Small fabrication shops that weld brackets, frames and furniture in short runs cannot find enough welders. They need a six-axis arc welding robot arm on its own pedestal that a dealer can set down, anchor and connect in a day. Dealers must be able to service it with hand tools and common spares.

The robot carries its own wire feeder and wire spool. Jigs are crowded, so the torch lead (18 mm thick) must not swing about and catch on them. Spatter, grinding dust and welding smoke surround the robot at 0 to 45 °C, for two shifts a day. The feeder and wire are at welding voltage. ISO 10218-1 applies: the arm must hold its pose when power fails.

We make 300 a year. We have lathes, machining centres, gear hobbing (no tooth grinding), sheet metal, welding and paint shops. Suppliers cover castings of every kind, forgings, extrusions, mouldings, printed parts, heat treatment, drives and electronics.

| Target | Value |
|---|---|
| Reach, base axis to wrist centre | 1.4 m |
| Payload | 6 kg, centred up to 100 mm beyond the tool face and 50 mm off its axis |
| Feeder / full spool carried | 15 kg / 20 kg |
| Swing about the base | at least 300°, at 230°/s |
| Speed of each wrist axis | at least 260°/s |
| Repeatability at the wire tip | ±0.1 mm |
| Seam height above floor | 700 to 900 mm |
| Pedestal footprint | within 700 × 700 mm |
| Mass, complete | at most 330 kg |
| Supply | 220 V, single phase |
| Torch mount | Ø55 spigot, six M4 on Ø62.5 |
| Wire spool | Ø300, bore 52 mm |
| Works cost without torch and feeder | 7,000 euros |

---

**What the loads ask**

The worst static case is the arm stretched out level with payload and feeder aboard. I estimate the links, with their drives, at 20 kg (upper arm), 24 kg (elbow), 19 kg (forearm) and 4 kg (wrist). About the shoulder:

(20×0.3 + 24×0.7 + 15×0.5 + 19×1.0 + 4×1.3 + 6×1.5) × 9.81 = 623 N·m.

**1. Torch lead: through the arm**

A lead slung outside needs a loop that sweeps the jigs whenever the wrist turns. I run it along the roll axis and out through the tool flange. This fixes the wrist: nothing solid may lie on the roll or twist axis. The flange bore is 45 mm. A liner of 26 mm bore guides the 18 mm lead through the roll axis, and the wrist motors' leads lie round the liner in a 50 mm sleeve.

**2. Link lengths**

The shoulder stands 150 mm ahead of the base axis, the upper arm is 600 mm, and the wrist centre lies 635 mm ahead of the elbow and 215 mm above it. Reach is 150 + 600 + √(635² + 215²) = 1,420 mm. The 215 mm leaves 215 − 85 = 130 mm over the Ø170 elbow boss for a shelf and the feeder, whose wire then runs straight into the roll bore.

**3. Pedestal: stiffness decides**

A 530 mm pedestal puts the shoulder at 970 mm, just above the highest seam. Its column is a 254 mm square tube with a 7.9 mm wall. The shoulder's peak torque of 1,960 N·m tilts its top by 0.059 mrad, or 0.08 mm at full reach. A 150 × 6 mm tube would give 0.55 mm.

**4. Drives: bought reducers, geared to suit each axis**

| Axis | Needs | Rated / peak, N·m | Drive |
|---|---|---|---|
| J1 turret | acceleration only | 490 / 1,225 | 2 kW, 97.6:1 |
| J2 shoulder | 623 N·m | 784 / 1,960 | 2 kW, 129:1 |
| J3 elbow | 179 N·m | 245 / 612 | 1 kW, 107.7:1 |
| J4 roll | 23 N·m | 34 / 76 | 400 W, 70:1 |
| J5 bend | 17 N·m | 22 / 56 | 200 W, 50:1 |
| J6 twist | 3 N·m | 11 / 22 | 100 W, 42:1 |

J5 carries (4×0.06 + 6×0.25) × 9.81 = 17 N·m. With the wrist bent up, J4 also carries the forearm, whose weight I put 30 mm above the roll axis: 17 + 19×0.03×9.81 = 23 N·m. J3 carries (24×0.1 + 19×0.4 + 4×0.7 + 6×0.9) × 9.81 = 179 N·m, without the feeder's help. At full reach, with payload and a 15 kg feeder, J1 swings about 80 kg·m², so its peak torque gives full speed in 80 × 4.52 / 1,225 = 0.3 s.

J1 to J3 use cycloidal reducers, whose own main bearings carry the links. J4 and J5 use flat strain wave units. At 259°/s the J1 motor turns at 4,214 rpm. With a 47 V per 1,000 rpm winding that is 198 V of back-EMF, and 176 V at the 230°/s asked for. Whether the rest of the 220 V drives the current has to be worked out; if not, J1 needs a lower-voltage winding.

A linkage could keep the J3 motor down at the shoulder. Its motor and reducer weigh 7.9 kg and cost J2 only 46 N·m at the elbow. A linkage would add joints and restrict the swing, so the drive sits on the elbow axis.

**5. Base axis: hollow for 340° of swing**

Cables looped round the outside would limit the swing. J1's reducer is therefore hollow. Its motor stands beside the axis and drives through a 26:78 gear pair. A 49 mm tube bore takes the power trunk, the encoder trunk and the welding package. The trunks have 1.1 m free between clamps, so ±170° twists them by 155° a metre.

**6. Links: iron below, aluminium above**

The base is grey iron and the turret ductile iron, since neither loads the shoulder. Upper arm, elbow, forearm and wrist are A356, about 2.7 times lighter than iron for the same shape. All are sand cast. At 300 a year, die casting tools for links this size would not pay, and milling from billet could not hollow out the upper arm or form the forearm's motor chamber.

**7. Forearm and wrist: a fork with its motors inside**

Motors behind the elbow would need nested shafts through the roll axis, which the torch lead occupies. Motors on the wrist would load J4 and J5. I put both crosswise in a closed chamber in the forearm, with belts under side covers.

- J5's belt turns the reducer on the far beam.
- J6's belt turns a shaft on the bend axis. A 15:30 bevel pair and a 14:82 spur pair carry the motion round the open bore.
- A fork supports the wrist on both sides. The slot between its beams opens downward for the torch lead.

**8. Play at the wire tip**

With the torch bent down, the tip lies 475 mm from the roll axis. Backlash of 0.04 mm at J4's 77 mm pitch radius would move it 0.25 mm. The rear plate therefore swings about a dowel, and a jack screw draws the gears together. These gears are finish-hobbed in steel tempered to 30 HRC and not hardened afterwards, so they stay true without tooth grinding.

J6's centres are fixed. Its spur and bevel backlash leaves (0.07/41 + 0.05/15/5.86)/2 × 68 mm = ±0.08 mm. J1's gear pair adds 0.1/78/32.54/2 × 1,420 mm = ±0.03 mm, so J6's spur centres must become adjustable too.

**9. Feeder and spool**

The feeder stands on insulators behind the elbow, where it partly balances the forearm. Its 6.35 mm plate overhangs the shelf by 91 mm to the feeder's centre: 150 N × 91 mm / 753 mm³ = 18 MPa. The spool hangs on the turret, so its 20 kg never loads J2. It twists the 4.76 mm bracket: 3 × 200 N × 80 mm / 2,266 mm³ = 21 MPa.

**10. Stopping**

Every motor has a spring-applied brake. J2's must hold 623 / 129 = 4.8 N·m; the supplier has yet to state its rating. J1 and J3 end on sleeved pins of soft C45. J3's bends in a runaway and is replaced. J1's Ø18 neck cannot take its 80 × 4.52² / 2 = 817 J and needs a stronger stop. J2 has two polyurethane buffers; about 220 J over their 8 mm stroke is 28 kN on average, so they must be longer if their rating is less.

**Making**

- Pedestal: laser-cut plates and sawn tube, welded; the top face is milled afterwards.
- Cast links and covers: sand cast, machined and painted.
- Shafts, roll cap, sleeves, flange and stops: turned, then drilled or milled where needed.
- Wrist cap and rear plate: machined from plate.
- Gears: turned and hobbed. The turret pinion and J6's spur teeth are induction hardened.
- Lids, brackets and motor plates: laser-cut, bent where needed.
- Battery hood: injection moulded ABS.
- Bought: motors, reducers, bearings, seals, belts, pulleys, bevel gears, connectors, feeder, torch and spool hub.

**Cables**

Harness and welding package cross J2 and J3 in free loops between bolted block clamps; the harness ends in a gland on the elbow. Closed boxes on turret and elbow hold the terminal strips. Every link but the wrist, and both lids, have their own earth screws.

**Assembly and service**

1. Weld the pedestal. Join base, J1 reducer and turret, and set them on it.
2. Add the J1 motor, J2 drive and upper arm.
3. Build the elbow with J3 drive, roll bearing, shaft and gear; bolt it on.
4. Shim the bevel gears, build the wrist and slide it into the fork. Add trunnion, motors and belts.
5. Bolt on the forearm, close the gear case and set the J4 mesh.
6. Fit cables, grease and set zero, then add feeder, torch and spool holder.

Belts are reached under two covers, and the liner draws out to the rear once the feeder is off. The reducers have no dowels, so an axis is zeroed again after a refit.

**Check against the brief**

| Target | Verdict |
|---|---|
| Reach | Met: 1,420 mm |
| Payload | Met on static torque, every axis |
| Feeder, spool | Met for static load: 18 MPa in bending and 21 MPa in shear, against yields of 235 and 136 MPa |
| Swing, speed | Swing met: 340°. Gearing gives 259°/s; J1's voltage under load is open |
| Wrist speed | Met by gearing: 294°/s at the slowest |
| Repeatability | Missed if J1 and J6 both reverse: ±0.105 mm. To be tested once J6's centres adjust; J6's play alone can take ±0.08 mm |
| Seam height | Met: at 900 mm, torch upright, the wrist centre still reaches 1,354 mm |
| Footprint | Met: 600 × 600 mm |
| Mass | Met: 285 kg, estimated |
| Supply | Met by the motors, all wound for 220 V; the current is to be tested with the cabinet |
| Dust, 0 to 45 °C, two shifts | To be tested |
| Insulation of feeder and wire; set-up in a day; service with hand tools | To be tested |
| Torch mount, spool | Met: Ø55 spigot, six M4 on Ø62.5; Ø50.5 hub, Ø352 guard |
| ISO 10218-1 | To be tested with the cabinet, after brakes and stops are settled |
| Cost | Not costed; sand castings, bought reducers and unground gears serve it, but quotes must be summed before release |

Weak spots still open: J4 to J6 have no hard stops and rely on the controller's limits. They need stops or safety-rated limits, as overtravel would wring their leads. The controller must also correct J6 whenever J5 moves. The Ø150 roll bearing seat is too large for our boring head, so it is milled and each one gauged; if trial castings miss H7, we need a larger head.

design.py (build123d, millimetres) builds the pieces and their assembly, and ends with product, the parts list, where each made piece names the folder of its shop programs. Its other words: bodies: what moves as one, the first standing still; joins: how the copies of a body hold; joints: a tree, each at 0 in the pose drawn; couples: gears, screws, belts and cables; cables: drawn only; order: each copy with the way it comes from, and how far; show: about six seconds of the product at work; stands: false if it is held, hung or bolted down; mounted: what a wall, door or bench holds; carries: the load of its use; yearly: how many are made in a year; spec: the ratings, loads, sizes and flows of such a product; drives: what moves each axis; tools: tool points with their payload. Part 1 of 6:

FILE: design.py
"""Six-axis arc welding robot with a hollow wrist, on its pedestal. The arm points along -x."""

import math
from collections import namedtuple
from functools import cache

from build123d import *


# ---------------------------------------------------------------- axes
PEDESTAL_H = 530
SHOULDER = (-150, 440)  # J2 from J1 and from the base's mounting face
UPPER_ARM = 600  # J2 to J3
ROLL_Z = 215  # J3 to the roll axis
FOREARM = 635  # J3 to the wrist centre, along the roll axis

STOCK = 3  # machining allowance of the castings
PLAY, MILLED_PLAY = 0.03, 0.1  # come off a pilot that slides into a bored seat, or into a large milled one
TIGHT = 0.01  # interference of one ring of each ball bearing; its other ring slides, so that the balls keep their clearance
SNUG = 0.01  # play of a ground pilot that centres a gear
BONDED = 0.02  # play of a ring that slides in with retaining compound
EDGE_BREAK = 0.4  # x 45 degrees, on cut edges that a hand meets; on links and plates the programs cut it, and it isn't drawn
NIP = 0.2  # a cap stands that far off its housing, so that its screws clamp a crossed roller bearing's split outer ring
PITCH = {3: 0.5, 4: 0.7, 5: 0.8, 6: 1, 8: 1.25, 10: 1.5, 12: 1.5, 16: 2, 25: 1.5, 32: 1.5}  # M12, M25 and M32 are the fine threads of grease plugs and glands
CLEAR = {3: 3.4, 4: 4.5, 5: 5.5, 6: 6.6, 8: 9, 10: 11, 16: 17.5}
WASHERS = {8: (8.4, 16, 1.6), 10: (10.5, 20, 2)}  # ISO 7089
LARGE_WASHER, EARTH_WASHER = (6.4, 18, 1.6), (6.4, 11, 0.7)  # ISO 7093 and DIN 6798 A, M6
CAP_HEAD = {3: (5.5, 2.5), 4: (7, 3), 5: (8.5, 4), 6: (10, 5), 8: (13, 6), 10: (16, 8), 16: (24, 14)}  # ISO 4762: head, key


def polar(r, angle, at=(0, 0)):
    return at[0] + r * math.cos(math.radians(angle)), at[1] + r * math.sin(math.radians(angle))


def swung(points, angle):
    """The points, turned about the origin."""
    return [polar(math.hypot(*p), math.degrees(math.atan2(p[1], p[0])) + angle) for p in points]


def pilot_r(d):
    return (d - (PLAY if d <= 90 else MILLED_PLAY)) / 2


def circle_of(count, pcd, first=0, at=(0, 0)):
    return [polar(pcd / 2, first + k * 360 / count, at) for k in range(count)]


def corners(width, height, at=(0, 0)):
    return [(at[0] + i * width / 2, at[1] + j * height / 2) for i, j in ((1, 1), (-1, 1), (-1, -1), (1, -1))]


# ---------------------------------------------------------------- bought drives
# Flange, pilot, pilot height, bolt circle, screw, flange thickness, shaft, shaft length, key, body length, overall length
Motor = namedtuple("Motor", "side pilot spigot pcd screw flange shaft reach key body length")
MOTOR_130 = Motor(130, 110, 6, 145, 8, 12, 22, 55, 6, 142, 212)
MOTOR_80 = Motor(80, 70, 3, 90, 5, 8, 19, 35, 6, 118, 185)
MOTOR_60 = Motor(60, 50, 3, 70, 5, 7, 14, 30, 5, 130, 170)
MOTOR_60_SHORT = MOTOR_60._replace(body=100, length=132)
MOTOR_40 = Motor(40, 30, 2.5, 46, 4, 5, 8, 25, 3, 82, 112)

MOTOR_CORD, MOTOR_GROOVE = 1.5, (1.2, 2.1)  # O-ring round a motor's pilot: cord; depth and width of its step

# Cycloidal reducers of J2 and J3, measured from the seat of the case's flange
Cycloid = namedtuple("Cycloid", "flange pilot back case_pcd case_screw output face out_pcd out_screw out_count ratio")
CYCLOID_80 = Cycloid(189, 160, 19.5, 175, 8, 146, 50, 120, 10, 15, 129)
CYCLOID_25 = Cycloid(133, 110, 23.5, 123, 5, 94, 38, 74, 8, 12, 107.66)
CASE_FLANGE, CASE_SCREWS, CASE_THREAD = 16, 16, 16
# Hollow cycloidal reducer of J1, heights from the base's mounting face
CARRIER_D, CARRIER_Z, CARRIER_HOLES = 176, 106, circle_of(9, 125, 20)
RING_D, RING_PILOT, RING_Z, RING_FLANGE, HOLLOW_RATIO = 222, 182, 160, 24, 32.54
# Strain wave unit 20-50 of J4 and J5, measured from its mounting face
WAVE_D, WAVE_PILOT, WAVE_OUTPUT, WAVE_L, WAVE_RATIO = 90, 60, 74, 32, 50
WAVE_CASE_HOLES, WAVE_OUT_HOLES = circle_of(12, 82), circle_of(16, 64, 11.25)
WAVE_SHAFT_END, WAVE_WEB = 18, 2.5  # an end screw draws the web of the wave generator's hub onto its shaft

# Module, teeth, profile shift, backlash off each wheel
Gear = namedtuple("Gear", "module teeth shift backlash")
TURRET_PINION, CENTRE_GEAR = Gear(2, 26, 0, 0.05), Gear(2, 78, 0, 0.05)
# The last stages of J4 and J6 pass their play straight to the torch. J4's is jacked out; its flanks bear 400 MPa at most, so they are cut true in tempered steel and left so.
# J6's teeth are hardened, and its fixed centres may come 0.096 closer before they bind; fits and quench take 0.082 at worst.
ROLL_PINION, ROLL_GEAR = Gear(2, 55, 0, 0.02), Gear(2, 77, 0, 0.02)
WRIST_PINION, FLANGE_GEAR = Gear(1, 14, 0.3, 0.04), Gear(1, 82, -0.3, 0.03)
BEVEL_TEETH, BEVEL_BACKLASH = (15, 30), 0.025  # module 1
SHIM = 0.3  # one sets each bevel gear to its mounting distance; it is picked from 0.1 to 0.5 in steps of 0.05, once the seats are gauged
BELT_PITCH, BELT_W, BELT_Y = 3, 9, 92.85  # HTD 3M; the belts' middle planes
BEND_BELT, TWIST_BELT = (36, 36, 260), (72, 20, 200)  # teeth at the wrist, at the motor, in the belt
PULLEY_FACE, PULLEY_RIM, PULLEY_HUB = 10.3, 1.2, 7.5


def between(a, b):
    """Centre distance of two spur gears."""
    return a.module * (a.teeth + b.teeth) / 2


def belt_span(belt):
    """Centre distance at which the belt is tight."""
    r1, r2 = (n * BELT_PITCH / (2 * math.pi) for n in belt[:2])
    span = belt[2] * BELT_PITCH / 2
    for _ in range(20):
        a = math.asin((r1 - r2) / span)
        span = (belt[2] * BELT_PITCH - r1 * (math.pi + 2 * a) - r2 * (math.pi - 2 * a)) / (2 * math.cos(a))
    return span


# ---------------------------------------------------------------- pedestal
FLOOR_SIDE, TOP_SIDE, PLATE_T, TOP_T = 600, 360, 19.05, 18.8
COLUMN_SIDE, COLUMN_WALL, COLUMN_R = 254, 7.938, 12
COLUMN_L = PEDESTAL_H - TOP_T - PLATE_T
ANCHOR_D, ANCHORS = 18, corners(500, 500)
VENT_D = 60
FOOT_HOLES = corners(300, 300)
# A round dowel locates the base; a diamond pin across from it clocks it, and is free along the line between them
DOWEL_D, DOWEL_L, DOWEL_LINE, BASE_PIN_LAND = 10, 20, 45, 1.5
DOWELS = circle_of(2, 360, DOWEL_LINE)

# ---------------------------------------------------------------- base
DRUM_R, DRUM_H, DRUM_WALL = 162, 147, 8
DECK = (88, 102)  # underside and top
DECK_SEAT = 85  # where the carrier's screws bear
LUG_T, LUG_R, LUG_ROOT, LUG_SEAT, GUSSET_H, GUSSET_T = 27, 28, 52, 24, 60, 11
BOX_X, BOX_W, BOX_Z, BOX_WALL, BOX_ROOF = 300, 220, (8, 138), 7, 10
PANEL, PANEL_T = (204, 114), 4.76
PANEL_AT = (0, sum(BOX_Z) / 2)
PANEL_HOLES = corners(188, 98, PANEL_AT)
SOCKET_LEVERS, SOCKET_PITCH = 57, 62  # width over the locking levers
SOCKETS = [(y, PANEL_AT[1] + side * SOCKET_PITCH / 2) for y, side in ((-36, 1), (-26, -1))]  # encoders; motor power and brakes
SOCKET_SIZES = [((66, 35), (83, 32)), ((86, 35), (103, 32))]  # heavy-duty connectors, sizes 10B and 16B: cut-out, screws
FITTINGS = {"Welding socket": ((42, PANEL_AT[1] + 22), 25), "Feeder socket": ((62, PANEL_AT[1] - 24), 20), "Gas fitting": ((75, PANEL_AT[1] + 22), 12)}
HOOD, HOOD_AT, HOOD_WALL = (100, 176, 28), (246, 0), 2.5
HOOD_PAD, HOOD_HOLES = (HOOD_AT, (HOOD[0] + 2, HOOD[1] + 4), 10), corners(84, 160, HOOD_AT)
BOARD, BOARD_T, BOARD_GAP = (84, 132), 1.6, 4
BOARD_HOLES = corners(74, 122)
CELL_HOLDERS, HOLDER_PEGS = [(-26, 48), (-26, 24)], [(2.75, 6), (49.23, -6)]  # two AA holders, by their plus pins
LEAD_HOLE = (HOOD_AT[0], -74)  # the battery leads drop into the box here
TUBE_D, TUBE_BORE, TUBE_TOP, TUBE_FLANGE, TUBE_HOLES = 55, 49, 238, 6, circle_of(4, 72, 45)
HARNESS_D, PACKAGE_D = 22, 20  # the sleeve round the loose leads of J3 to J6; the bundle of welding cable, control cable and gas hose
POWER_WAY, ENCODER_WAY, PACKAGE_WAY = ((-10, -10), 14), ((-9, 12), 11), ((11, 3), PACKAGE_D)  # place and diameter in the tube
TUBE_GUARD = (45, 60, 6, 12)  # bore, collar, its height, length in the tube's top
# Each trunk, and the welding package, is held under the deck and again on the turret; the loop between takes the twist of J1.
TRUNK_CLIPS, TRUNK_TURN = {"Power clip": (134, POWER_WAY[1]), "Encoder clip": (98, ENCODER_WAY[1])}, 295  # radius of the screw, cable
PACKAGE_CLIP_R, PACKAGE_TURN = 108, 35
CLAMP_Z, CLAMP_T, EARTH_AT = 88, 12, (70, 0)
STOP_R, STOP_Z, STOP_D, STOP_DEPTH, STOP_BOSS, STOP_RIB = 139, 130, 22, 32, (46, 76), 12
STOP_BUFFER = (18, 32, 22)  # the pin's neck, the buffer's diameter and its length
PORT_TURN, PORT_R, PORT_Z, PORT_D = 80, 62.5, 96, 8  # grease goes in under the J1 reducer, through its carrier
TURRET_MARK_TURN = 110
SHOULDER_MARK_TURN, ELBOW_MARK_TURN, MARK_INSET = 165, 210, 6  # both zero marks of an axis stand on one ray, that far from their links' faces

# ---------------------------------------------------------------- turret, on the base's origin
SKIRT_R, SKIRT_Z, HUB_R, HUB_Z = 186, (150, 182), 128, 235
MOTOR_TURN = 54  # where the J1 motor stands
TURRET_MOTOR = polar(between(TURRET_PINION, CENTRE_GEAR), MOTOR_TURN)
RING_HOLES = circle_of(8, 204, MOTOR_TURN + 22.5)
TURRET_MOTOR_HOLES = circle_of(4, MOTOR_130.pcd, MOTOR_TURN + 45, TURRET_MOTOR)
MESH_Z, ROOF_Z = (185, 205), 212  # teeth of the pinion; roof of the gear chamber
CENTRE_BEARING, TUBE_SEAL, TUBE_SEAL_Z = (70, 90, 10), (55, 72, 8), 223.5
CENTRE_RACE = 2.8  # that bearing's outer ring floats in the turret, and its balls keep it in place
SHOULDER_R, SHOULDER_FACE = 105, -8
BOSS_END, CASE_SEAT = 62, 38  # far end of the shoulder and elbow bosses; seat of their reducers
SHOULDER_MOTOR_HOLES = circle_of(4, MOTOR_130.pcd, 45, SHOULDER)
TOWER = [(-148, 178), (-208, 378), (-150, 440), (-64, 440), (-43, 300), (-43, 178)]  # x, z
CHEEK = [(-148, 178), (-200, 351), (-70, 351), (-62, 408), (38, 400), (44, 178)]  # the side wall: x, z
CHEEK_SECTION = [(-61, 178), (-36, 410), (-22, 410), (-40, 240), (-40, 178)]  # y, z
SPOOL_PAD = [(-27, 0), (-27, -138), (40, -146, 200), (104, -124), (104, 0)]  # inside its rounded rim
JUNCTION, JUNCTION_WALL = ((50, 200), (-108, -6), (178, 298)), 10
JUNCTION_AT = tuple(sum(ends) / 2 for ends in JUNCTION[:2])
JUNCTION_SIZE = tuple(b - a for a, b in JUNCTION[:2])
# The glands stand in the box's cast roof and the strip on its floor, so the lid behind them comes off with nothing but its earth lead
HATCH = (64, JUNCTION_SIZE[1])
HATCH_AT = (JUNCTION[0][1] - HATCH[0] / 2, JUNCTION_AT[1])
JUNCTION_HOLES = corners(HATCH[0] - 32, HATCH[1] - JUNCTION_WALL, HATCH_AT)
LID_T, GASKET_T, GLAND_D, GLANDS = 1.9, 1.5, 25, [(79, -72), (117, -74)]
GLAND_SIZES = {25: (29, 24, 9), 32: (36, 30, 10)}  # EN 62444, by thread: hexagon, height, length of the thread
INSERT_D = 19  # a gland's rubber insert for several leads
TRUNK_GLANDS = [(79, -35), (117, -35)]  # power, encoders
JUNCTION_RIM = JUNCTION[2][1] - GASKET_T
STRIP, STRIP_SCREWS, STRIP_SEAT = (22, 70, 34), [(0, -24), (0, 24)], 29  # terminal strips in the two boxes; where their screws bear
JUNCTION_STRIP = (172, JUNCTION_AT[1])
JUNCTION_STRIP_HOLES = [(x + JUNCTION_STRIP[0], y + JUNCTION_STRIP[1]) for x, y in STRIP_SCREWS]
PILLAR, PILLAR_AT = (6.4, 16, 40), (100, 3)  # its clip parts the welding package's twist at J1 from its bend at J2
HUB_BAYS = [(MOTOR_TURN + a, arc, r) for a, arc, r in ((53, 27, 119), (95, 40, 118), (150, 52, 119), (208, 36, 138), (244, 22, 119), (286, 20, 119))]  # start, arc, radius
TURRET_EARTH, TURRET_EARTH_Z, JUNCTION_LID_EARTH = (153, -90), 250, (155, -86)
FAR_LUG, FAR_LUG_X = [(50, 178), (132, 178), (186, 240), (186, 298), (50, 298)], (-108, -88)
# A buffer is met squarely 1 degree past each end of J2, and gives its stroke before the castings meet beside it
SHOULDER_STOPS, BUFFER_D, BUFFER_H, BUFFER_STROKE = (-43, 156), 30, 20, 8
FRONT_STOP, FRONT_STOP_Y, FRONT_SLOPE = (-86.5, 160), 85, 10  # where the arm's front edge meets the buffer on the far lug, and that edge's slope
REAR_STOP, REAR_STOP_Y = (102, -88), 110  # from J2: the top of the turret's bracket, which the buffer on the arm's heel meets
FRONT_PAD_TURN = SHOULDER_STOPS[1] - FRONT_SLOPE
FRONT_PAD = polar(-BUFFER_H, FRONT_PAD_TURN, tuple(Vector(SHOULDER) + Vector(swung([FRONT_STOP], SHOULDER_STOPS[1])[0])))
HARNESS_WINDOW, HARNESS_RISE = ((148, 263), (50, 42), 14), 6  # in the junction box's far wall: place, size, radius

# ---------------------------------------------------------------- cable clamps
# Harness and welding package cross J2 and J3 in free loops, each in its own plane, between bolted clamps far from the axes.
BLOCK, BLOCK_SCREWS, BLOCK_COVER = (30, 50, 36), [(0, -16.5), (0, 16.5)], 3  # clamp DIN 3015-1, group 3: along the cable, across it, high; its cover plate
TURRET_CLAMP, ARM_CLAMP, ELBOW_CLAMP = ((124, 240), 160), ((70, 290), 75), ((0, 190), 90)  # x, z on the link's origin; the cable's heading
Angle = namedtuple("Angle", "level face foot holes upright clamp")  # a bent bracket: its underside's z, its outer face's y; the foot's free corners and holes (x, y); the upright's (x, z)
ANGLE_T, ANGLE_R = 4.76, 5
TURRET_ANGLE = Angle(SKIRT_Z[1], 185, [(-60, 146, 5), (150, 146, 5)], [(-45, 158), (5, 158)], [(-60, 216, 5), (104, 272, 8), (150, 272, 8)], TURRET_CLAMP)

# ---------------------------------------------------------------- spool holder, on the base's origin
POST, POST_LEAN, POST_L, POST_FOOT = (38.1, 25.4), 16, 250, (56, 244)
POST_HOLES, POST_TOP_HOLES = (18, 42), (205, 235)  # along the post
# While the holder is empty the conduit's fitting is parked in the post's rear edge; for welding it screws into the wire guide.
PARK_AT, PARK_TILT, PARK_SEAT, FITTING_STUD = (1, 64), 37, 6, 16  # the seat is milled that far in, from the far side
POST_Y = JUNCTION[1][0] - POST[1]
BRACKET_T, SPOOL = 4.76, (160, 464)
BRACKET = [(26, 440, 8), (84, 530, 8), (190, 512, 0), (340, 566, 0), (340, 486, 0), (190, 420, 20), (80, 420, 8)]  # x, z, corner radius
TAB, TAB_BEND, TAB_R = [(0, 566), (130, 522), (142, 506), (142, 466), (128, 462), (0, 486)], 60, 5  # from the end of the bend
GUIDE = (98, 500)
SPINDLE_HOLES, SPACER_T = circle_of(3, 44), 10
SPINDLE_FLANGE, GUARD_SLEEVE, SPOOL_W = 8, 10, 103  # the sleeves take the screws' force off the guard
GUARD_R, GUARD_DEPTH, GUARD_T, GUARD_GAP = 176, 112, 3, (-40, 58)
GUARD_Y = POST_Y - BRACKET_T - SPACER_T


def on_post(length):
    return polar(length, 90 - POST_LEAN, POST_FOOT)


# ---------------------------------------------------------------- upper arm, on J2
ARM_Y, ELBOW_R, ARM_WALL = 65, 85, 8
ARM_FRONT = [(-SHOULDER_R, 60, 300), (-64, 290, 900), (-68, 440, 500), (-ELBOW_R, 560, 300)]  # x, z, radius of the blend
ARM_REAR = [(SHOULDER_R, 50, 900), (116, 290, 1200), (108, 420, 600), (ELBOW_R, 560, 300)]
ARM_BACK = [(127, -120, 0), (127, 110, 300), (121, 528, 50), (100, 578, 50), (100, 700, 0)]  # far face: y, z, radius
ARM_NOTCH = [(100, 70), (100, 122, 3), (130, 128), (130, 70)]  # leaves a ledge in the rear edge
ARM_ROOM, ARM_WINDOWS = (132, 468), [(14, 185), (20, 405)]
SHOULDER_SEAT, ELBOW_SEAT = 104, 92  # where the output screws bear
# The elbow's web meets the stop pin's buffer past the forward end of J3, and a lug past the rear end. The pin bears the drive's peak torque;
# a runaway at full speed (155 J) bends its neck by about 18 degrees, and it is then replaced.
ELBOW_STOP, ELBOW_NECK, ELBOW_BUFFER_D, ELBOW_BUFFER_L = (-15, 490), (20, 4, 53), 28, 43  # the neck: diameter, start, end
ELBOW_SPIGOT = (25, 42)
ARM_EARTH = (84, 205)

# ---------------------------------------------------------------- elbow, on J3
ELBOW_FACE, ROLL = -20, (0, ROLL_Z)
BARREL_R, BARREL_X, CAP_X, REAR_T = 114, (-156, -66), -170, 12
LOBE_R, LOBE_TURN = 66, 210
LOBE = polar(between(ROLL_PINION, ROLL_GEAR), LOBE_TURN, ROLL)
LOBE_PLUG = polar(40, LOBE_TURN, LOBE)
CAP_HOLES = circle_of(12, 182, LOBE_TURN)[1:]
LOBE_LUGS = [polar(LOBE_R + 1, LOBE_TURN + a, LOBE) for a in (-75, 0, 75)]
REAR_HOLES = LOBE_LUGS + [polar(101, LOBE_TURN + a, ROLL) for a in range(45, 316, 45)]
# The rear plate swings about the first dowel: a screw in its edge bears on the second and draws the roll gears together until their play is gone
JACK_TURN, JACK_R, REAR_R = LOBE_TURN + 157.5, 96, BARREL_R - 5
REAR_DOWEL_D, REAR_DOWELS = 6, [polar(101, LOBE_TURN + 67.5, ROLL), polar(JACK_R, JACK_TURN, ROLL)]
REAR_PLUG = polar(72, 90, ROLL)
ROLL_MOTOR_HOLES = circle_of(4, MOTOR_60.pcd, 45, LOBE)
ELBOW_MOTOR_PAD, ELBOW_MOTOR_HOLES = ((0, 0), (MOTOR_80.side + 3, MOTOR_80.side + 3), 9), circle_of(4, MOTOR_80.pcd, 45)
ROLL_BEARING, ROLL_BEARING_X = (100, 150, 20), -153
ROLL_SHOULDER_R, ROLL_SHOULDER_T = 66, 12  # the cap clamps the outer ring against it
ROLL_HUB, ROLL_HOLES = 110, circle_of(12, 80, 15)  # every other screw holds the gear, the rest the forearm
SLEEVE_BORE = 50
NECK_WEB = [(-82, -20), (-158, 108), (-150, 150), (-70, 150), (-60, 80), (0, 0)]  # x, z
WEB_Y = (-18, 57)
WEB_GROOVES, WEB_GROOVE = (8, 36), (116, 15, 18)  # two grooves in its brow leave three ribs: their y; length, width, depth
ELBOW_REAR_STOP, ELBOW_LUG_Y = -83, 24
ELBOW_LUG = [(70, ELBOW_BUFFER_D / 2), (122, ELBOW_BUFFER_D / 2), (122, 28), (55, 60)]  # along and across the line from J3 to the buffer
SHELF = ((-70, 102), (-45, 57), (76, 90))
SHELF_HOLES = corners(76, 70, (48, 6))
SIDE_BOX, SIDE_WALL = ((-155, -70), (90, 150), (107, 268)), 8
GROMMET_T, SIDE_RIM = 5, SIDE_BOX[1][1] - GASKET_T
SIDE_AT = (sum(SIDE_BOX[0]) / 2, sum(SIDE_BOX[2]) / 2)
SIDE_SIZE = (SIDE_BOX[0][1] - SIDE_BOX[0][0], SIDE_BOX[2][1] - SIDE_BOX[2][0])
SIDE_TOE, SIDE_SLOPE, SIDE_RAMP = (-140, SIDE_BOX[2][0]), 40, 60  # that box's floor rises to the rear, so that the harness's gland looks at J3
SIDE_KNEE = polar(SIDE_RAMP, SIDE_SLOPE, SIDE_TOE)
SIDE_HOLES = [*corners(SIDE_SIZE[0] - SIDE_WALL, SIDE_SIZE[1] - 40, SIDE_AT)[:3], (SIDE_BOX[0][1] - 16, SIDE_KNEE[1] + SIDE_WALL / 2)]
HARNESS_GLAND_D, HARNESS_GLAND_Y, HARNESS_LEAN, GLAND_WALL = 32, 127, 6, 12  # it also leans out, to lift the loop off the upper arm
LEAD_GLANDS = [(130, 174), (130, 212)]  # in the box's back: for J3 and J4; for J5, J6 and the forearm's earth
LEADS, EARTH_D = [9, 5, 7, 5, 7, 5, 7, 5], 4  # diameters of the leads of J3 to J6, power and encoder in turn
SIDE_STRIP, SIDE_PAD_Y = (-118, 198), 114
SIDE_STRIP_HOLES = [(x + SIDE_STRIP[0], z + SIDE_STRIP[1]) for x, z in STRIP_SCREWS]
ELBOW_EARTH, ELBOW_LID_EARTH = (-137, 248), (-94, 250)
FEEDER_PLATE, FEEDER_PLATE_AT = (310, 112, 6.35), (122, 2)
PLATE_TOP = SHELF[2][1] + FEEDER_PLATE[2]
FEEDER_HOLES = corners(126, 76, (192, 2))
ELBOW_ANGLE = Angle(PLATE_TOP, 159, [(-28, 29, 5), (98, 29, 5)], SHELF_HOLES[:2], [(-28, 208, 5), (28, 208, 8), (98, 130, 5)], ELBOW_CLAMP)
FEEDER_GAP, BUSH_D, BUSH_FLANGE = 3, 9, 3  # the feeder carries the welding voltage, so it stands on insulators

# ---------------------------------------------------------------- forearm and wrist, on the wrist centre
SIDE_Y, FORK = 85, (-72, 66)  # the outer faces; the gap between the beams
HUB_Y, HUB_X = -74, (35, 65)  # the near hub is cast set back, from its front to a ramp, to let the wrist with its reducer slide in
COVER_R, COVER_H, COVER_WALL, COVER_LIP, COVER_SLOPE = 59, 27, 4, 6, 28
COVER_MARGIN = 2  # the forearm stands that far out all round its covers
COVER = [(20, 49, 0), (232, 111, 260), (408, 119, 20), (427, 98, 20), (427, 16, 16), (272, 12, 60), (30, -47, 0)]  # x, z, corner radius
HUB_HOLES, BEAM_HOLES = [polar(COVER_R - 7, a) for a in (115, 184, 270)], [(165, 84.5), (186, -1.5), (330, 108), (420, 60), (345, 21)]
COVER_HOLES = HUB_HOLES + BEAM_HOLES
BELLY = [(50, 80, -44, -10, 2.6), (130, 82, -33, 10, 2.6), (250, 82, -32, 24, 2.2), (340, 76, -44, 36, 2), (395, 69, -63, 56, 2), (445, 67, -67, 67, 2)]  # x, half width, bottom, top, fullness
COLLAR_R, COLLAR_X = 76, (441, FOREARM + CAP_X - 2)
SLOT_W, SLOT_END, SLOT_ROOF = 84, 402, 22
CHAMBER = [(185, 29), (185, 90), (240, 103), (418, 110), (418, 34), (300, 29)]
CHAMBER_Y, MOTOR_Y, MOTOR_PLATE_T = 68, 75, 6.35
BEND_MOTOR = (math.sqrt(belt_span(BEND_BELT) ** 2 - 66**2), 66)
TWIST_MOTOR = (math.sqrt(belt_span(TWIST_BELT) ** 2 - 55**2), 55)
FOREARM_EARTH = (402, 45)
# The torch cable lies in a liner through the roll axis, and draws out of it with its fittings; the leads of J5 and J6 lie round the liner.
LINER, LINER_X, LEAD_CLAMP_X = (26, 30), (400, FOREARM + 32), (412, 444)
*LEAD_WAYS, EARTH_WAY = [polar(20.5, a) for a in (78, 130, 48, 18, 105)]
CHAMBER_WINDOW = ((271, -3), (34, 76), 10)  # in the chamber's floor
CHAMBER_WAYS, CHAMBER_EARTH = [(266, -14), (266, -32), (276, 0), (276, 23)], (278, -24)
BEND_PLATE, BEND_SLOTS = (124, 64), (96, 40)
TWIST_PLATE, TWIST_SLOTS = (102, 44), (74, 26)
BELT_SLACK, BELT_TAKE_UP = 6, 2  # a motor slides that far in to pass its belt over the pulleys' rims, and that far out to tension it
WAVE_Y, WAVE_SCREW_Y = 62, 80  # the J5 reducer's seat and its screws' seat
BEND_BEARING, BEND_BEARING_Y, SEAT_FLANGE = (20, 32, 7), (64.7, 77.5), 2  # two of them take the belt's pull off the wave generator
EAR_Y, EAR_R, EAR_SEAT, EAR_BOSS = (20, 44, 59), (51, 54), 23.5, (84, 3)
EAR_HOLES = [p for p in WAVE_OUT_HOLES if p[1] > -20]  # the stalk keeps drill and driver from the lowest four
COLUMN_Y, STALK_R, STALK_TOP, STALK_FACE = -between(WRIST_PINION, FLANGE_GEAR), 20.5, 22, -69
WRIST_R, WRIST_Z, WRIST_CAP_Z = 56, (-114, -80), -138
STALK, STALK_D = (0, COLUMN_Y), 2 * STALK_R - 0.5
WRIST_HOLES = circle_of(12, 102, 315)[:10] + [polar(STALK_R - 5, a, STALK) for a in (215, 325)]
WRIST_COLLAR_D, WRIST_COLLAR_Z = 95, -124.5
TRUNNION_HOLES = corners(28, 14)
TRUNNION_BEARING, TRUNNION_Y = (40, 52, 7), -77
SHAFT_BEARING, SHAFT_TOP, SHAFT_FOOT = (10, 19, 5), -22, -98
BEVEL_FLOOR, WHEEL_SHIM_D = SHAFT_TOP - SHIM, 26  # the bevel wheel's shim lies on that floor, under the upper bearing's flange
FLANGE_BEARING, FLANGE_BEARING_Z = (60, 90, 13), -125
NECK_SEAL, NECK_SEAL_Z, NECK_TOP = (60, 72, 8), SHAFT_FOOT - 1.5, -91  # on the flange gear's neck; it shuts the gears off from the cable's bore
FLANGE_D, FLANGE_BORE, FLANGE_SPIGOT, FLANGE_PCD, FLANGE_Z = 70, 45, 55, 62.5, -146  # hollow tool flange: bore 45, spigot 55, six M4
FLANGE_HOLES, FLANGE_GEAR_HOLES = circle_of(6, FLANGE_PCD), circle_of(6, 52.5, 30)
ADAPTOR_T, SETTING_T, TORCH_D, TORCH_SPIGOT = 9, 3, 72, 54
# The spigots centre flange, adaptor and shock sensor. A diamond pin in each face of the adaptor clocks them, and is free along the radius
TORCH_DOWEL_D, DOWEL_HEAD, DOWEL_LAND, DOWEL_TURN = 4, 6, 1, 30
DOWEL_SHANK, DOWEL_TIGHT = ADAPTOR_T, 0.02  # p6 in H7, right through the adaptor, so the face behind it backs the pin
SENSOR_DOWEL, FLANGE_DOWEL = circle_of(2, FLANGE_PCD, DOWEL_TURN)
BEND_MARK_TURN, FLANGE_MARK_TURN = 105, 90  # where the zero marks of J5 and J6 stand
TORCH_NECK, TORCH_BEND, TORCH_BEND_R, TORCH_RUN = -328, 30, 110, 106  # where the bend starts, its angle and radius, the straight to the tip


# ================================================================ features
# A feature lies along "x", "y" or "z", at the other two coordinates, and is cut from `start` to `end` on that axis.
Seat = namedtuple("Seat", "axis at d start end fit lead", defaults=(False, 0))  # round face, recess or bore; fit: H7
LeadIn = namedtuple("LeadIn", "axis at d start end")  # the chamfer of a bore that was cut from its other end
Flat = namedtuple("Flat", "axis at size r start end turn", defaults=(0,))  # rectangular face or recess
Skim = namedtuple("Skim", "axis at size start end")  # an open face
Spigot = namedtuple("Spigot", "axis at d reach start end")  # a round boss, and the face round it out to the diameter `reach`
BackFace = namedtuple("BackFace", "axis at d start end")  # an inner face, reached through the bore from `end`'s side
BackLeadIn = namedtuple("BackLeadIn", "axis at d start end")  # the chamfer at such a face
Drilled = namedtuple("Drilled", "axis points d start end kind", defaults=("through",))  # or "flat", "reamed", "bored"
Tapped = namedtuple("Tapped", "axis points m start end through", defaults=(False,))
Radial = namedtuple("Radial", "at along m depth bore", defaults=(0,))  # a tapped hole in any direction; bore: how far it is drilled on

UP = (Align.CENTER, Align.CENTER, Align.MIN)
WAY = {"x": Vector(1, 0, 0), "y": Vector(0, 1, 0), "z": Vector(0, 0, 1)}


def spot(axis, at, level):
    return {"x": (level, *at), "y": (at[0], level, at[1]), "z": (*at, level)}[axis]


def across(axis, level):
    """The sketch plane at that level, whose two coordinates are the piece's other two."""
    return {"x": Plane.YZ.offset(level), "y": Plane.XZ.offset(-level), "z": Plane.XY.offset(level)}[axis]


def facing(axis, at, level, sign=1, turn=0):
    """A place whose z points along the axis (sign 1) or against it."""
    return Location(Plane(spot(axis, at, level), across(axis, 0).x_dir, WAY[axis] * sign)) * Location((0, 0, 0), (0, 0, turn))


def outline(points):
    """A polygon from (u, v) or (u, v, corner radius)."""
    with BuildSketch() as face:
        with BuildLine():
            Polyline([p[:2] for p in points], close=True)
        make_face()
        for u, v, r in (p for p in points if len(p) > 2 and p[2]):
            fillet(face.vertices().sort_by_distance((u, v, 0))[0], r)
    return face.sketch


def slab(axis, start, end, face, edge=0):
    """A sketch drawn out from start to end; edge rounds the rim at the end."""
    with BuildPart() as part:
        with BuildSketch(across(axis, start)):
            add(face)
        extrude(amount=abs(end - start), dir=WAY[axis] * (end - start))
        if edge:
            fillet(part.faces().sort_by(Axis((0, 0, 0), WAY[axis] * (end - start)))[-1].edges(), edge)
    return part.part


def drum(axis, at, d, start, end, edge=0, taper=0):
    with BuildPart() as part:
        with Locations(facing(axis, at, start, math.copysign(1, end - start))):
            if taper:
                Cone(d / 2, d / 2 - abs(end - start) * math.tan(math.radians(taper)), abs(end - start), align=UP)
            else:
                Cylinder(d / 2, abs(end - start), align=UP)
        if edge:
            fillet(part.faces().filter_by(GeomType.PLANE).sort_by(Axis((0, 0, 0), WAY[axis] * (end - start)))[-1].edges(), edge)
    return part.part


def oblong(at, size, r, turn=0):
    with BuildSketch() as face:
        with Locations(at):
            RectangleRounded(*size, r, rotation=turn)
    return face.sketch


def block(xs, ys, zs, r=0):
    """A box between the given limits, with all edges rounded."""
    with BuildPart() as part:
        with Locations(tuple(sum(ends) / 2 for ends in (xs, ys, zs))):
            Box(*(abs(b - a) for a, b in (xs, ys, zs)))
        if r:
            fillet(part.edges(), r)
    return part.part


def turned(profile):
    """A body of revolution about z from (r, z) points."""
    with BuildPart() as part:
        with BuildSketch(Plane.XZ):
            add(outline(profile))
        revolve(axis=Axis.Z)
    return part.part


def broken(profile, edge=0.5):
    """The profile, listed anticlockwise, with a chamfer on each square outside corner; a third number gives that corner's own."""
    points = []
    for a, b, c in zip(profile[-1:] + profile, profile, profile[1:] + profile[:1]):
        back, on = Vector(a[:2]) - Vector(b[:2]), Vector(c[:2]) - Vector(b[:2])
        size = b[2] if len(b) > 2 else edge
        if b[0] and size and abs(back.dot(on)) < 1e-6 and on.cross(back).Z > 0:
            points += [tuple(Vector(b[:2]) + leg.normalized() * size)[:2] for leg in (back, on)]
        else:
            points.append(b[:2])
    return points


def core_depth(m, depth):
    """How far the tap drill's full diameter goes under a thread of that depth."""
    return depth + 2.5 * PITCH[m]


def tap_drill(m):
    return round(m - PITCH[m] + 0.01, 1)


@cache
def tapped_hole(m, depth, through, bore=0):
    r, core = m / 2, tap_drill(m) / 2
    if through:
        return turned([(0, -0.5), (r, -0.5), (r, depth), (0, depth)])
    low, point = bore or core_depth(m, depth), 118 if bore else 140  # a long passage takes a twist drill
    return turned([(0, -0.5), (r, -0.5), (r, depth), (core, depth), (core, low), (0, low + core / math.tan(math.radians(point / 2)))])


def drill_point(d, beyond=0.5):
    """What a twist drill leaves under a reamed hole."""
    return turned([(0, 0), (d / 2, 0), (d / 2, beyond), (0, beyond + d / 2 / math.tan(math.radians(59)))])


def machined(features):
    """Cuts the listed faces, seats and holes into the piece that is being built."""
    for f in features:
        if isinstance(f, Radial):
            with Locations(Plane(f.at, z_dir=f.along)):
                add(tapped_hole(f.m, f.depth, False, f.bore), mode=Mode.SUBTRACT)
            continue
        sign, depth = math.copysign(1, f.end - f.start), abs(f.end - f.start)
        if isinstance(f, (Flat, Skim)):
            face = oblong(f.at, f.size, f.r, f.turn) if isinstance(f, Flat) else outline(corners(*f.size, f.at))
            add(slab(f.axis, f.start, f.end, face), mode=Mode.SUBTRACT)
            continue
        with Locations(*[facing(f.axis, at, f.start, sign) for at in (f.points if hasattr(f, "points") else [f.at])]):
            if isinstance(f, Tapped):
                add(tapped_hole(f.m, depth, f.through), mode=Mode.SUBTRACT)
            elif isinstance(f, (LeadIn, BackLeadIn)):
                Cone(f.d / 2 + depth, f.d / 2, depth, align=UP, mode=Mode.SUBTRACT)
            elif isinstance(f, Spigot):
                add(turned([(f.d / 2, 0), (f.reach / 2, 0), (f.reach / 2, depth), (f.d / 2, depth)]), mode=Mode.SUBTRACT)
            else:
                Cylinder(f.d / 2, depth, align=UP, mode=Mode.SUBTRACT)
            if isinstance(f, Seat) and f.lead:
                Cone(f.d / 2 + f.lead, f.d / 2, f.lead, align=UP, mode=Mode.SUBTRACT)


def radial(axis, at, r, angle, level, m=5, depth=8, bore=0):
    """A tapped hole in a round face about that axis: of a zero mark, unless it has other sizes."""
    return Radial(spot(axis, polar(r, angle, at), level), spot(axis, polar(-1, angle), 0), m, depth, bore)


def clamp_holes(clamp):
    (x, z), heading = clamp
    return [(x + u, z + v) for u, v in swung(BLOCK_SCREWS, heading)]


def ring_step(axis, at, motor, face, sign):
    """The step for the O-ring round a motor's pilot, and the pilot's lead-in."""
    floor = face + sign * MOTOR_GROOVE[0]
    return [Seat(axis, at, motor.pilot + 2 * MOTOR_GROOVE[1], face, floor), LeadIn(axis, at, motor.pilot, floor, floor + sign * 0.3)]


def flank(gear, teeth, steps=4):
    """(radius, half the tooth's angle) from the root to the tip, for an involute wheel of that many teeth."""
    m, alpha = gear.module, math.radians(20)
    pitch = m * teeth / 2
    base, root, tip = pitch * math.cos(alpha), pitch + m * (gear.shift - 1.25), pitch + m * (gear.shift + 1)
    half = (m * (math.pi / 2 + 2 * gear.shift * math.tan(alpha)) - gear.backlash) / (2 * pitch) + math.tan(alpha) - alpha
    radii = [root + (tip - root) * k / steps for k in range(steps + 1)]
    return [(r, half - math.tan(a := math.acos(min(base / r, 1))) + a) for r in radii]


def gear_face(gear):
    """The outline of a spur gear with a tooth on +x."""
    side, step = [(r, math.degrees(a)) for r, a in flank(gear, gear.teeth)], 360 / gear.teeth
    (root, foot), (tip, crest) = side[0], side[-1]
    edges = []
    for k in range(gear.teeth):
        mid = k * step
        edges += [Edge.make_spline([Vector(polar(r, mid - a)) for r, a in side]),
                  Edge.make_three_point_arc(*(polar(tip, mid + a) for a in (-crest, 0, crest))),
                  Edge.make_spline([Vector(polar(r, mid + a)) for r, a in side[::-1]]),
                  Edge.make_three_point_arc(*(polar(root, mid + a) for a in (foot, step / 2, step - foot)))]
    return Face(Wire(edges))


def tip_r(gear):
    return gear.module * (gear.teeth / 2 + 1 + gear.shift)


def tooth_gaps(gear, low, high):
    """What the hob takes out of a turned blank."""
    with BuildPart() as gaps:
        with BuildSketch(Plane.XY.offset(low)):
            Circle(tip_r(gear) + 1)
            add(gear_face(gear), mode=Mode.SUBTRACT)
        extrude(amount=high - low)
    return gaps.part


def keyway(shaft, key):
    """Distance of a DIN 6885 hub keyway's floor from the axis."""
    return shaft / 2 + {2: 1, 3: 1.4, 5: 2.3, 6: 2.8}[key]


def section(x, half, low, high, fullness):
    """A superellipse across x."""
    turns = [k * math.pi / 12 for k in range(24)]
    power = lambda t: math.copysign(abs(t) ** (2 / fullness), t)
    return Wire([Edge.make_spline([Vector(x, half * power(math.sin(t)), (low + high) / 2 + (high - low) / 2 * power(math.cos(t))) for t in turns], periodic=True, parameters=list(range(25)))])


# ================================================================ pedestal
def make_floor_plate():
    with BuildPart() as plate:
        with BuildSketch():
            RectangleRounded(FLOOR_SIDE, FLOOR_SIDE, 15)
            with Locations(*ANCHORS):
                Circle(ANCHOR_D / 2, mode=Mode.SUBTRACT)
        extrude(amount=PLATE_T)
    return plate.part


def make_column():
    with BuildPart() as column:
        with BuildSketch():
            RectangleRounded(COLUMN_SIDE, COLUMN_SIDE, COLUMN_R)
            RectangleRounded(COLUMN_SIDE - 2 * COLUMN_WALL, COLUMN_SIDE - 2 * COLUMN_WALL, COLUMN_R - COLUMN_WALL, mode=Mode.SUBTRACT)
        extrude(amount=COLUMN_L)
    return column.part


TOP_PLATE_CUTS = [
    Skim("z", (0, 0), (TOP_SIDE + 4, TOP_SIDE + 4), PLATE_T, TOP_T),
    Tapped("z", FOOT_HOLES, 16, TOP_T, 0, True),
    *[LeadIn("z", at, 16, 0, 0.5) for at in FOOT_HOLES],
    Drilled("z", DOWELS, DOWEL_D, TOP_T, TOP_T - DOWEL_L / 2, "reamed"),
]


def top_plate_blank():
    with BuildPart() as plate:
        with BuildSketch():
            RectangleRounded(TOP_SIDE, TOP_SIDE, 4)
            Circle(VENT_D / 2, mode=Mode.SUBTRACT)
        extrude(amount=PLATE_T)
    return plate.part


def make_top_plate():
    with BuildPart() as plate:
        add(top_plate_blank())
        machined(TOP_PLATE_CUTS)
    return plate.part


# ================================================================ base
BASE_DRAFT = 1.2
BASE_BOARD_HOLES = [(x + HOOD_AT[0], y + HOOD_AT[1]) for x, y in BOARD_HOLES]
BASE_MARKS = [radial("z", (0, 0), DRUM_R - (138 + STOCK) * math.tan(math.radians(BASE_DRAFT)), a, 138, depth=10.5) for a in (172, 181, TURRET_MARK_TURN)]
BASE_DRAINS = Drilled("z", circle_of(4, 250, 45), CLEAR[6], DECK[1], DECK[0])  # of the reducer's dry well; they also hold the base on the mill
TRUNK_SCREWS, PACKAGE_SCREW = [polar(r, TRUNK_TURN) for r, _ in TRUNK_CLIPS.values()], polar(PACKAGE_CLIP_R, PACKAGE_TURN)
BASE_PORT = radial("z", (0, 0), DRUM_R - (PORT_Z + STOCK) * math.tan(math.radians(BASE_DRAFT)), PORT_TURN, PORT_Z, 12, 13, DRUM_R - PORT_R)
BASE_CUTS = [
    Skim("z", (0, 0), (370, 370), -STOCK, 0),
    Seat("z", (0, 0), 158, DECK_SEAT - STOCK, DECK_SEAT),
    Drilled("z", DOWELS, DOWEL_D, 0, DOWEL_L / 2 + 2, "reamed"),
    Drilled("z", FOOT_HOLES, CLEAR[16], 0, LUG_T),
    Tapped("z", [EARTH_AT], 6, DECK_SEAT, DECK_SEAT + 11),
    Tapped("z", TUBE_HOLES, 5, DECK_SEAT, DECK_SEAT + 11),
    Tapped("z", [*TRUNK_SCREWS, PACKAGE_SCREW], 6, DECK[0], DECK[0] + 10),
    Skim("z", (HOOD_AT[0], 0), (HOOD[0] + 14, BOX_W), BOX_Z[1] + STOCK, BOX_Z[1]),
    Seat("z", (0, 0), CARRIER_D, CARRIER_Z + 5, CARRIER_Z, True, 0.8),
    Seat("z", (0, 0), TUBE_D, CARRIER_Z, DECK_SEAT, True),
    *[Seat("z", at, 30, LUG_T, LUG_SEAT) for at in FOOT_HOLES],
    Drilled("z", CARRIER_HOLES, CLEAR[10], CARRIER_Z, DECK_SEAT),
    Drilled("z", [LEAD_HOLE], 16, BOX_Z[1], BOX_Z[1] - BOX_ROOF - 1),
    Seat("z", (-STOP_R, 0), STOP_D, STOP_Z, STOP_Z - STOP_DEPTH, True),
    Drilled("z", [polar(PORT_R, PORT_TURN)], PORT_D, CARRIER_Z, PORT_Z, "flat"),
    Tapped("z", HOOD_HOLES[1:3], 4, BOX_Z[1], BOX_Z[1] - BOX_ROOF - 1, True),
    Tapped("z", HOOD_HOLES[::3], 4, BOX_Z[1], BOX_Z[1] - 10),
    Tapped("z", BASE_BOARD_HOLES, 3, BOX_Z[1], BOX_Z[1] - 5),
    Skim("x", PANEL_AT, (BOX_W + 4, 140), BOX_X + STOCK, BOX_X),
    Tapped("x", PANEL_HOLES, 5, BOX_X, BOX_X - 10),
    *BASE_MARKS,
    BASE_PORT,
]


@cache
def base_lug():
    """A foot along +x, with a gusset on each side."""
    reach = math.hypot(*FOOT_HOLES[0])
    with BuildPart() as lug:
        with BuildSketch(Plane.XY.offset(-STOCK)):
            add(outline([(140, -LUG_ROOT), (reach + LUG_R, -LUG_R, 26), (reach + LUG_R, LUG_R, 26), (140, LUG_ROOT)]))
        extrude(amount=GUSSET_H + STOCK, taper=2)
        ramp = [(130, GUSSET_H + 8), (reach + 8, LUG_T), (reach + 50, LUG_T), (reach + 50, 90), (130, 90)]
        add(slab("y", -60, 60, outline(ramp)), mode=Mode.SUBTRACT)
        with BuildSketch(Plane.XY.offset(LUG_T)):
            add(outline([(130, GUSSET_T - LUG_ROOT), (reach + 50, GUSSET_T - LUG_R + 2), (reach + 50, LUG_R - GUSSET_T - 2), (130, LUG_ROOT - GUSSET_T)]))
        extrude(amount=GUSSET_H, taper=-3, mode=Mode.SUBTRACT)
    return lug.part


@cache
def base_body():
    with BuildPart() as box:
        add(slab("y", -BOX_W / 2, BOX_W / 2, outline([(100, BOX_Z[0]), (BOX_X + STOCK, BOX_Z[0], 11), (BOX_X + STOCK, BOX_Z[1] - 1, 11), (100, BOX_Z[1] - 1)])))
        fillet([e for e in box.edges() if abs(e.center().Y) > BOX_W / 2 - 1 and e.center().X > 101], 6)
    with BuildPart() as body:
        add(drum("z", (0, 0), 2 * DRUM_R, -STOCK, DRUM_H, 2, BASE_DRAFT))
        add(box.part)
        fillet(body.edges(Select.NEW), 6)
        with PolarLocations(0, 4, 45):
            add(base_lug())
        add(slab("z", BOX_Z[1] - 4, BOX_Z[1] + STOCK, oblong(*HOOD_PAD)))
    return body.part

@cache
def base_room():
    """The cable room under the deck, the box, and the reducer's well over the deck."""
    inner = DRUM_R - DRUM_WALL
    with BuildPart() as box:
        add(block((90, BOX_X - 16), (BOX_WALL - BOX_W / 2, BOX_W / 2 - BOX_WALL), (BOX_Z[0] + BOX_WALL, BOX_Z[1] - BOX_ROOF), 8))
        add(drum("z", (0, 0), 2 * DRUM_R - 5, DECK[0], DRUM_H), mode=Mode.SUBTRACT)
    with BuildPart() as room:
        add(turned([(0, -STOCK), (inner, -STOCK), (inner - 2, DECK[0], 6), (80, DECK[0]), (72, DECK_SEAT - STOCK), (TUBE_D / 2 - STOCK, DECK_SEAT - STOCK),
                    (TUBE_D / 2 - STOCK, CARRIER_Z + STOCK), (CARRIER_D / 2 - STOCK, CARRIER_Z + STOCK), (CARRIER_D / 2 - STOCK + 1, CARRIER_Z + 5), (95, CARRIER_Z + 5),
                    (102, DECK[1]), (inner - 2.5, DECK[1], 3), (inner - 3, DRUM_H), (0, DRUM_H)]))
        add(slab("z", DECK[1] - 1, STOP_Z, oblong((-STOP_R - 4, 0), STOP_BOSS, 16)), mode=Mode.SUBTRACT)
        with Locations(Location((0, 0, 0), (0, 0, PORT_TURN))):  # rib round the grease passage
            add(drum("x", (0, PORT_Z), 22, PORT_R + 10, DRUM_R), mode=Mode.SUBTRACT)
        add(box.part)
        add(slab("x", BOX_X - 20, BOX_X + STOCK, oblong(PANEL_AT, (PANEL[0] - 30, PANEL[1] - 14), 10)))
    return room.part


@cache
def base_casting():
    with BuildPart() as casting:
        add(base_body())
        add(base_room(), mode=Mode.SUBTRACT)
    return casting.part


def make_base():
    with BuildPart() as base:
        add(base_casting())
        machined([BASE_DRAINS, *BASE_CUTS])
    return base.part


# ================================================================ turret
def boss_floor(motor, face):
    return face + 2.5 * motor.screw + 9


def cycloid_seat(at, unit, boss_r, motor, face):
    """A boss, machined from its far end for a cycloidal reducer and, in line with it, for the motor's pilot."""
    return [Seat("y", at, 2 * boss_r + 2, BOSS_END + STOCK, BOSS_END),
            Seat("y", at, unit.flange + 4, BOSS_END, CASE_SEAT),
            Seat("y", at, unit.pilot, CASE_SEAT, CASE_SEAT - unit.back - 0.5, True, 0.8),
            Seat("y", at, motor.pilot, boss_floor(motor, face), face - STOCK, True),
            Tapped("y", circle_of(CASE_SCREWS, unit.case_pcd, 11.25, at), unit.case_screw, CASE_SEAT, CASE_SEAT - CASE_THREAD)]


def cycloid_room(unit, motor, face):
    """The cored bore of that boss, along z, with its stock."""
    floor = boss_floor(motor, face)
    return turned([(0, face - STOCK - 1), (motor.pilot / 2 - STOCK, face - STOCK - 1), (motor.pilot / 2 - STOCK, floor), (unit.pilot / 2 - STOCK, floor, 2), (unit.pilot / 2 - STOCK, CASE_SEAT + STOCK),
                   (unit.flange / 2 - 1, CASE_SEAT + STOCK, 2), (unit.flange / 2 - 1, BOSS_END + STOCK + 1), (0, BOSS_END + STOCK + 1)])


TURRET_MARKS = [radial("y", SHOULDER, SHOULDER_R, SHOULDER_MARK_TURN, BOSS_END - MARK_INSET), radial("z", (0, 0), SKIRT_R, TURRET_MARK_TURN, SKIRT_Z[0] + 7, depth=10.5)]
BOSS_HOLES = [Radial((SHOULDER[0] + x, SHOULDER_FACE + 1.5, SHOULDER[1] + 83), (0, 1, 0), 6, 10) for x in (-46, 8)]  # for a user's cable clips
TURRET_OUTLETS = [radial("z", (0, 0), HUB_R, 117, 198, 12, 13), radial("y", SHOULDER, SHOULDER_R, 0, 9, 12, 13, 53)]  # of the grease of J1 and J2
TURRET_DRAINS = Drilled("z", [(153, -26), (153, -72)], CLEAR[6], SKIRT_Z[1] - 8, JUNCTION[2][0] + 12)  # of the junction box; they also hold the turret on the mill
FRONT_BUFFER = Radial(spot("y", FRONT_PAD, FRONT_STOP_Y), spot("y", polar(-1, FRONT_PAD_TURN), 0), 8, 14)
TURRET_CUTS = [
    Skim("z", (0, 0), (2 * SKIRT_R + 4, 2 * SKIRT_R + 4), SKIRT_Z[0] - STOCK, SKIRT_Z[0]),
    Seat("z", (0, 0), RING_D + 4, SKIRT_Z[0], RING_Z),
    Seat("z", (0, 0), RING_PILOT, RING_Z, RING_Z + 20, True, 1),
    Seat("z", (0, 0), CENTRE_BEARING[1], ROOF_Z, ROOF_Z + CENTRE_BEARING[2], True, 1),
    Seat("z", (0, 0), CENTRE_BEARING[1] - 7, ROOF_Z + CENTRE_BEARING[2], TUBE_SEAL_Z),
    Seat("z", (0, 0), TUBE_SEAL[1], TUBE_SEAL_Z, TUBE_SEAL_Z + TUBE_SEAL[2], True),
    Seat("z", (0, 0), TUBE_D + 7, TUBE_SEAL_Z + TUBE_SEAL[2], HUB_Z + STOCK),
    Tapped("z", RING_HOLES, 10, RING_Z, RING_Z + 19),
    Skim("z", JUNCTION_AT, (JUNCTION_SIZE[0] + 4, JUNCTION_SIZE[1] + 40), JUNCTION_RIM + STOCK, JUNCTION_RIM),
    Flat("z", TURRET_MOTOR, (MOTOR_130.side + 6, MOTOR_130.side + 6), 33, HUB_Z + STOCK, HUB_Z, MOTOR_TURN),
    Seat("z", TURRET_MOTOR, MOTOR_130.pilot, HUB_Z, HUB_Z - 7, True),
    *ring_step("z", TURRET_MOTOR, MOTOR_130, HUB_Z, -1),
    Seat("z", TURRET_MOTOR, 64, HUB_Z - 7, MESH_Z[0] - 6),
    Tapped("z", TURRET_MOTOR_HOLES, 8, HUB_Z, HUB_Z - 16),
    Tapped("z", JUNCTION_HOLES, 4, JUNCTION_RIM, JUNCTION_RIM - 8),
    Tapped("z", JUNCTION_STRIP_HOLES, 4, HUB_Z, HUB_Z - 8),
    Tapped("z", GLANDS + TRUNK_GLANDS, GLAND_D, JUNCTION_RIM, JUNCTION_RIM - JUNCTION_WALL, True),
    Tapped("z", [TURRET_EARTH], 6, TURRET_EARTH_Z, TURRET_EARTH_Z - 11),
    Tapped("z", [PILLAR_AT], 6, JUNCTION_RIM, JUNCTION_RIM - 15),
    Tapped("z", TURRET_ANGLE.holes, 8, SKIRT_Z[1], SKIRT_Z[1] - 8, True),
    *cycloid_seat(SHOULDER, CYCLOID_80, SHOULDER_R, MOTOR_130, SHOULDER_FACE),
    Flat("y", SHOULDER, (MOTOR_130.side + 8, MOTOR_130.side + 8), 12, SHOULDER_FACE - STOCK, SHOULDER_FACE),
    *ring_step("y", SHOULDER, MOTOR_130, SHOULDER_FACE, 1),
    Tapped("y", SHOULDER_MOTOR_HOLES, 8, SHOULDER_FACE, SHOULDER_FACE + 16),
    Tapped("y", [on_post(s) for s in POST_HOLES], 10, JUNCTION[1][0], JUNCTION[1][0] + JUNCTION_WALL + 6, True),
    FRONT_BUFFER,
    *BOSS_HOLES,
    *TURRET_MARKS,
    *TURRET_OUTLETS,
]
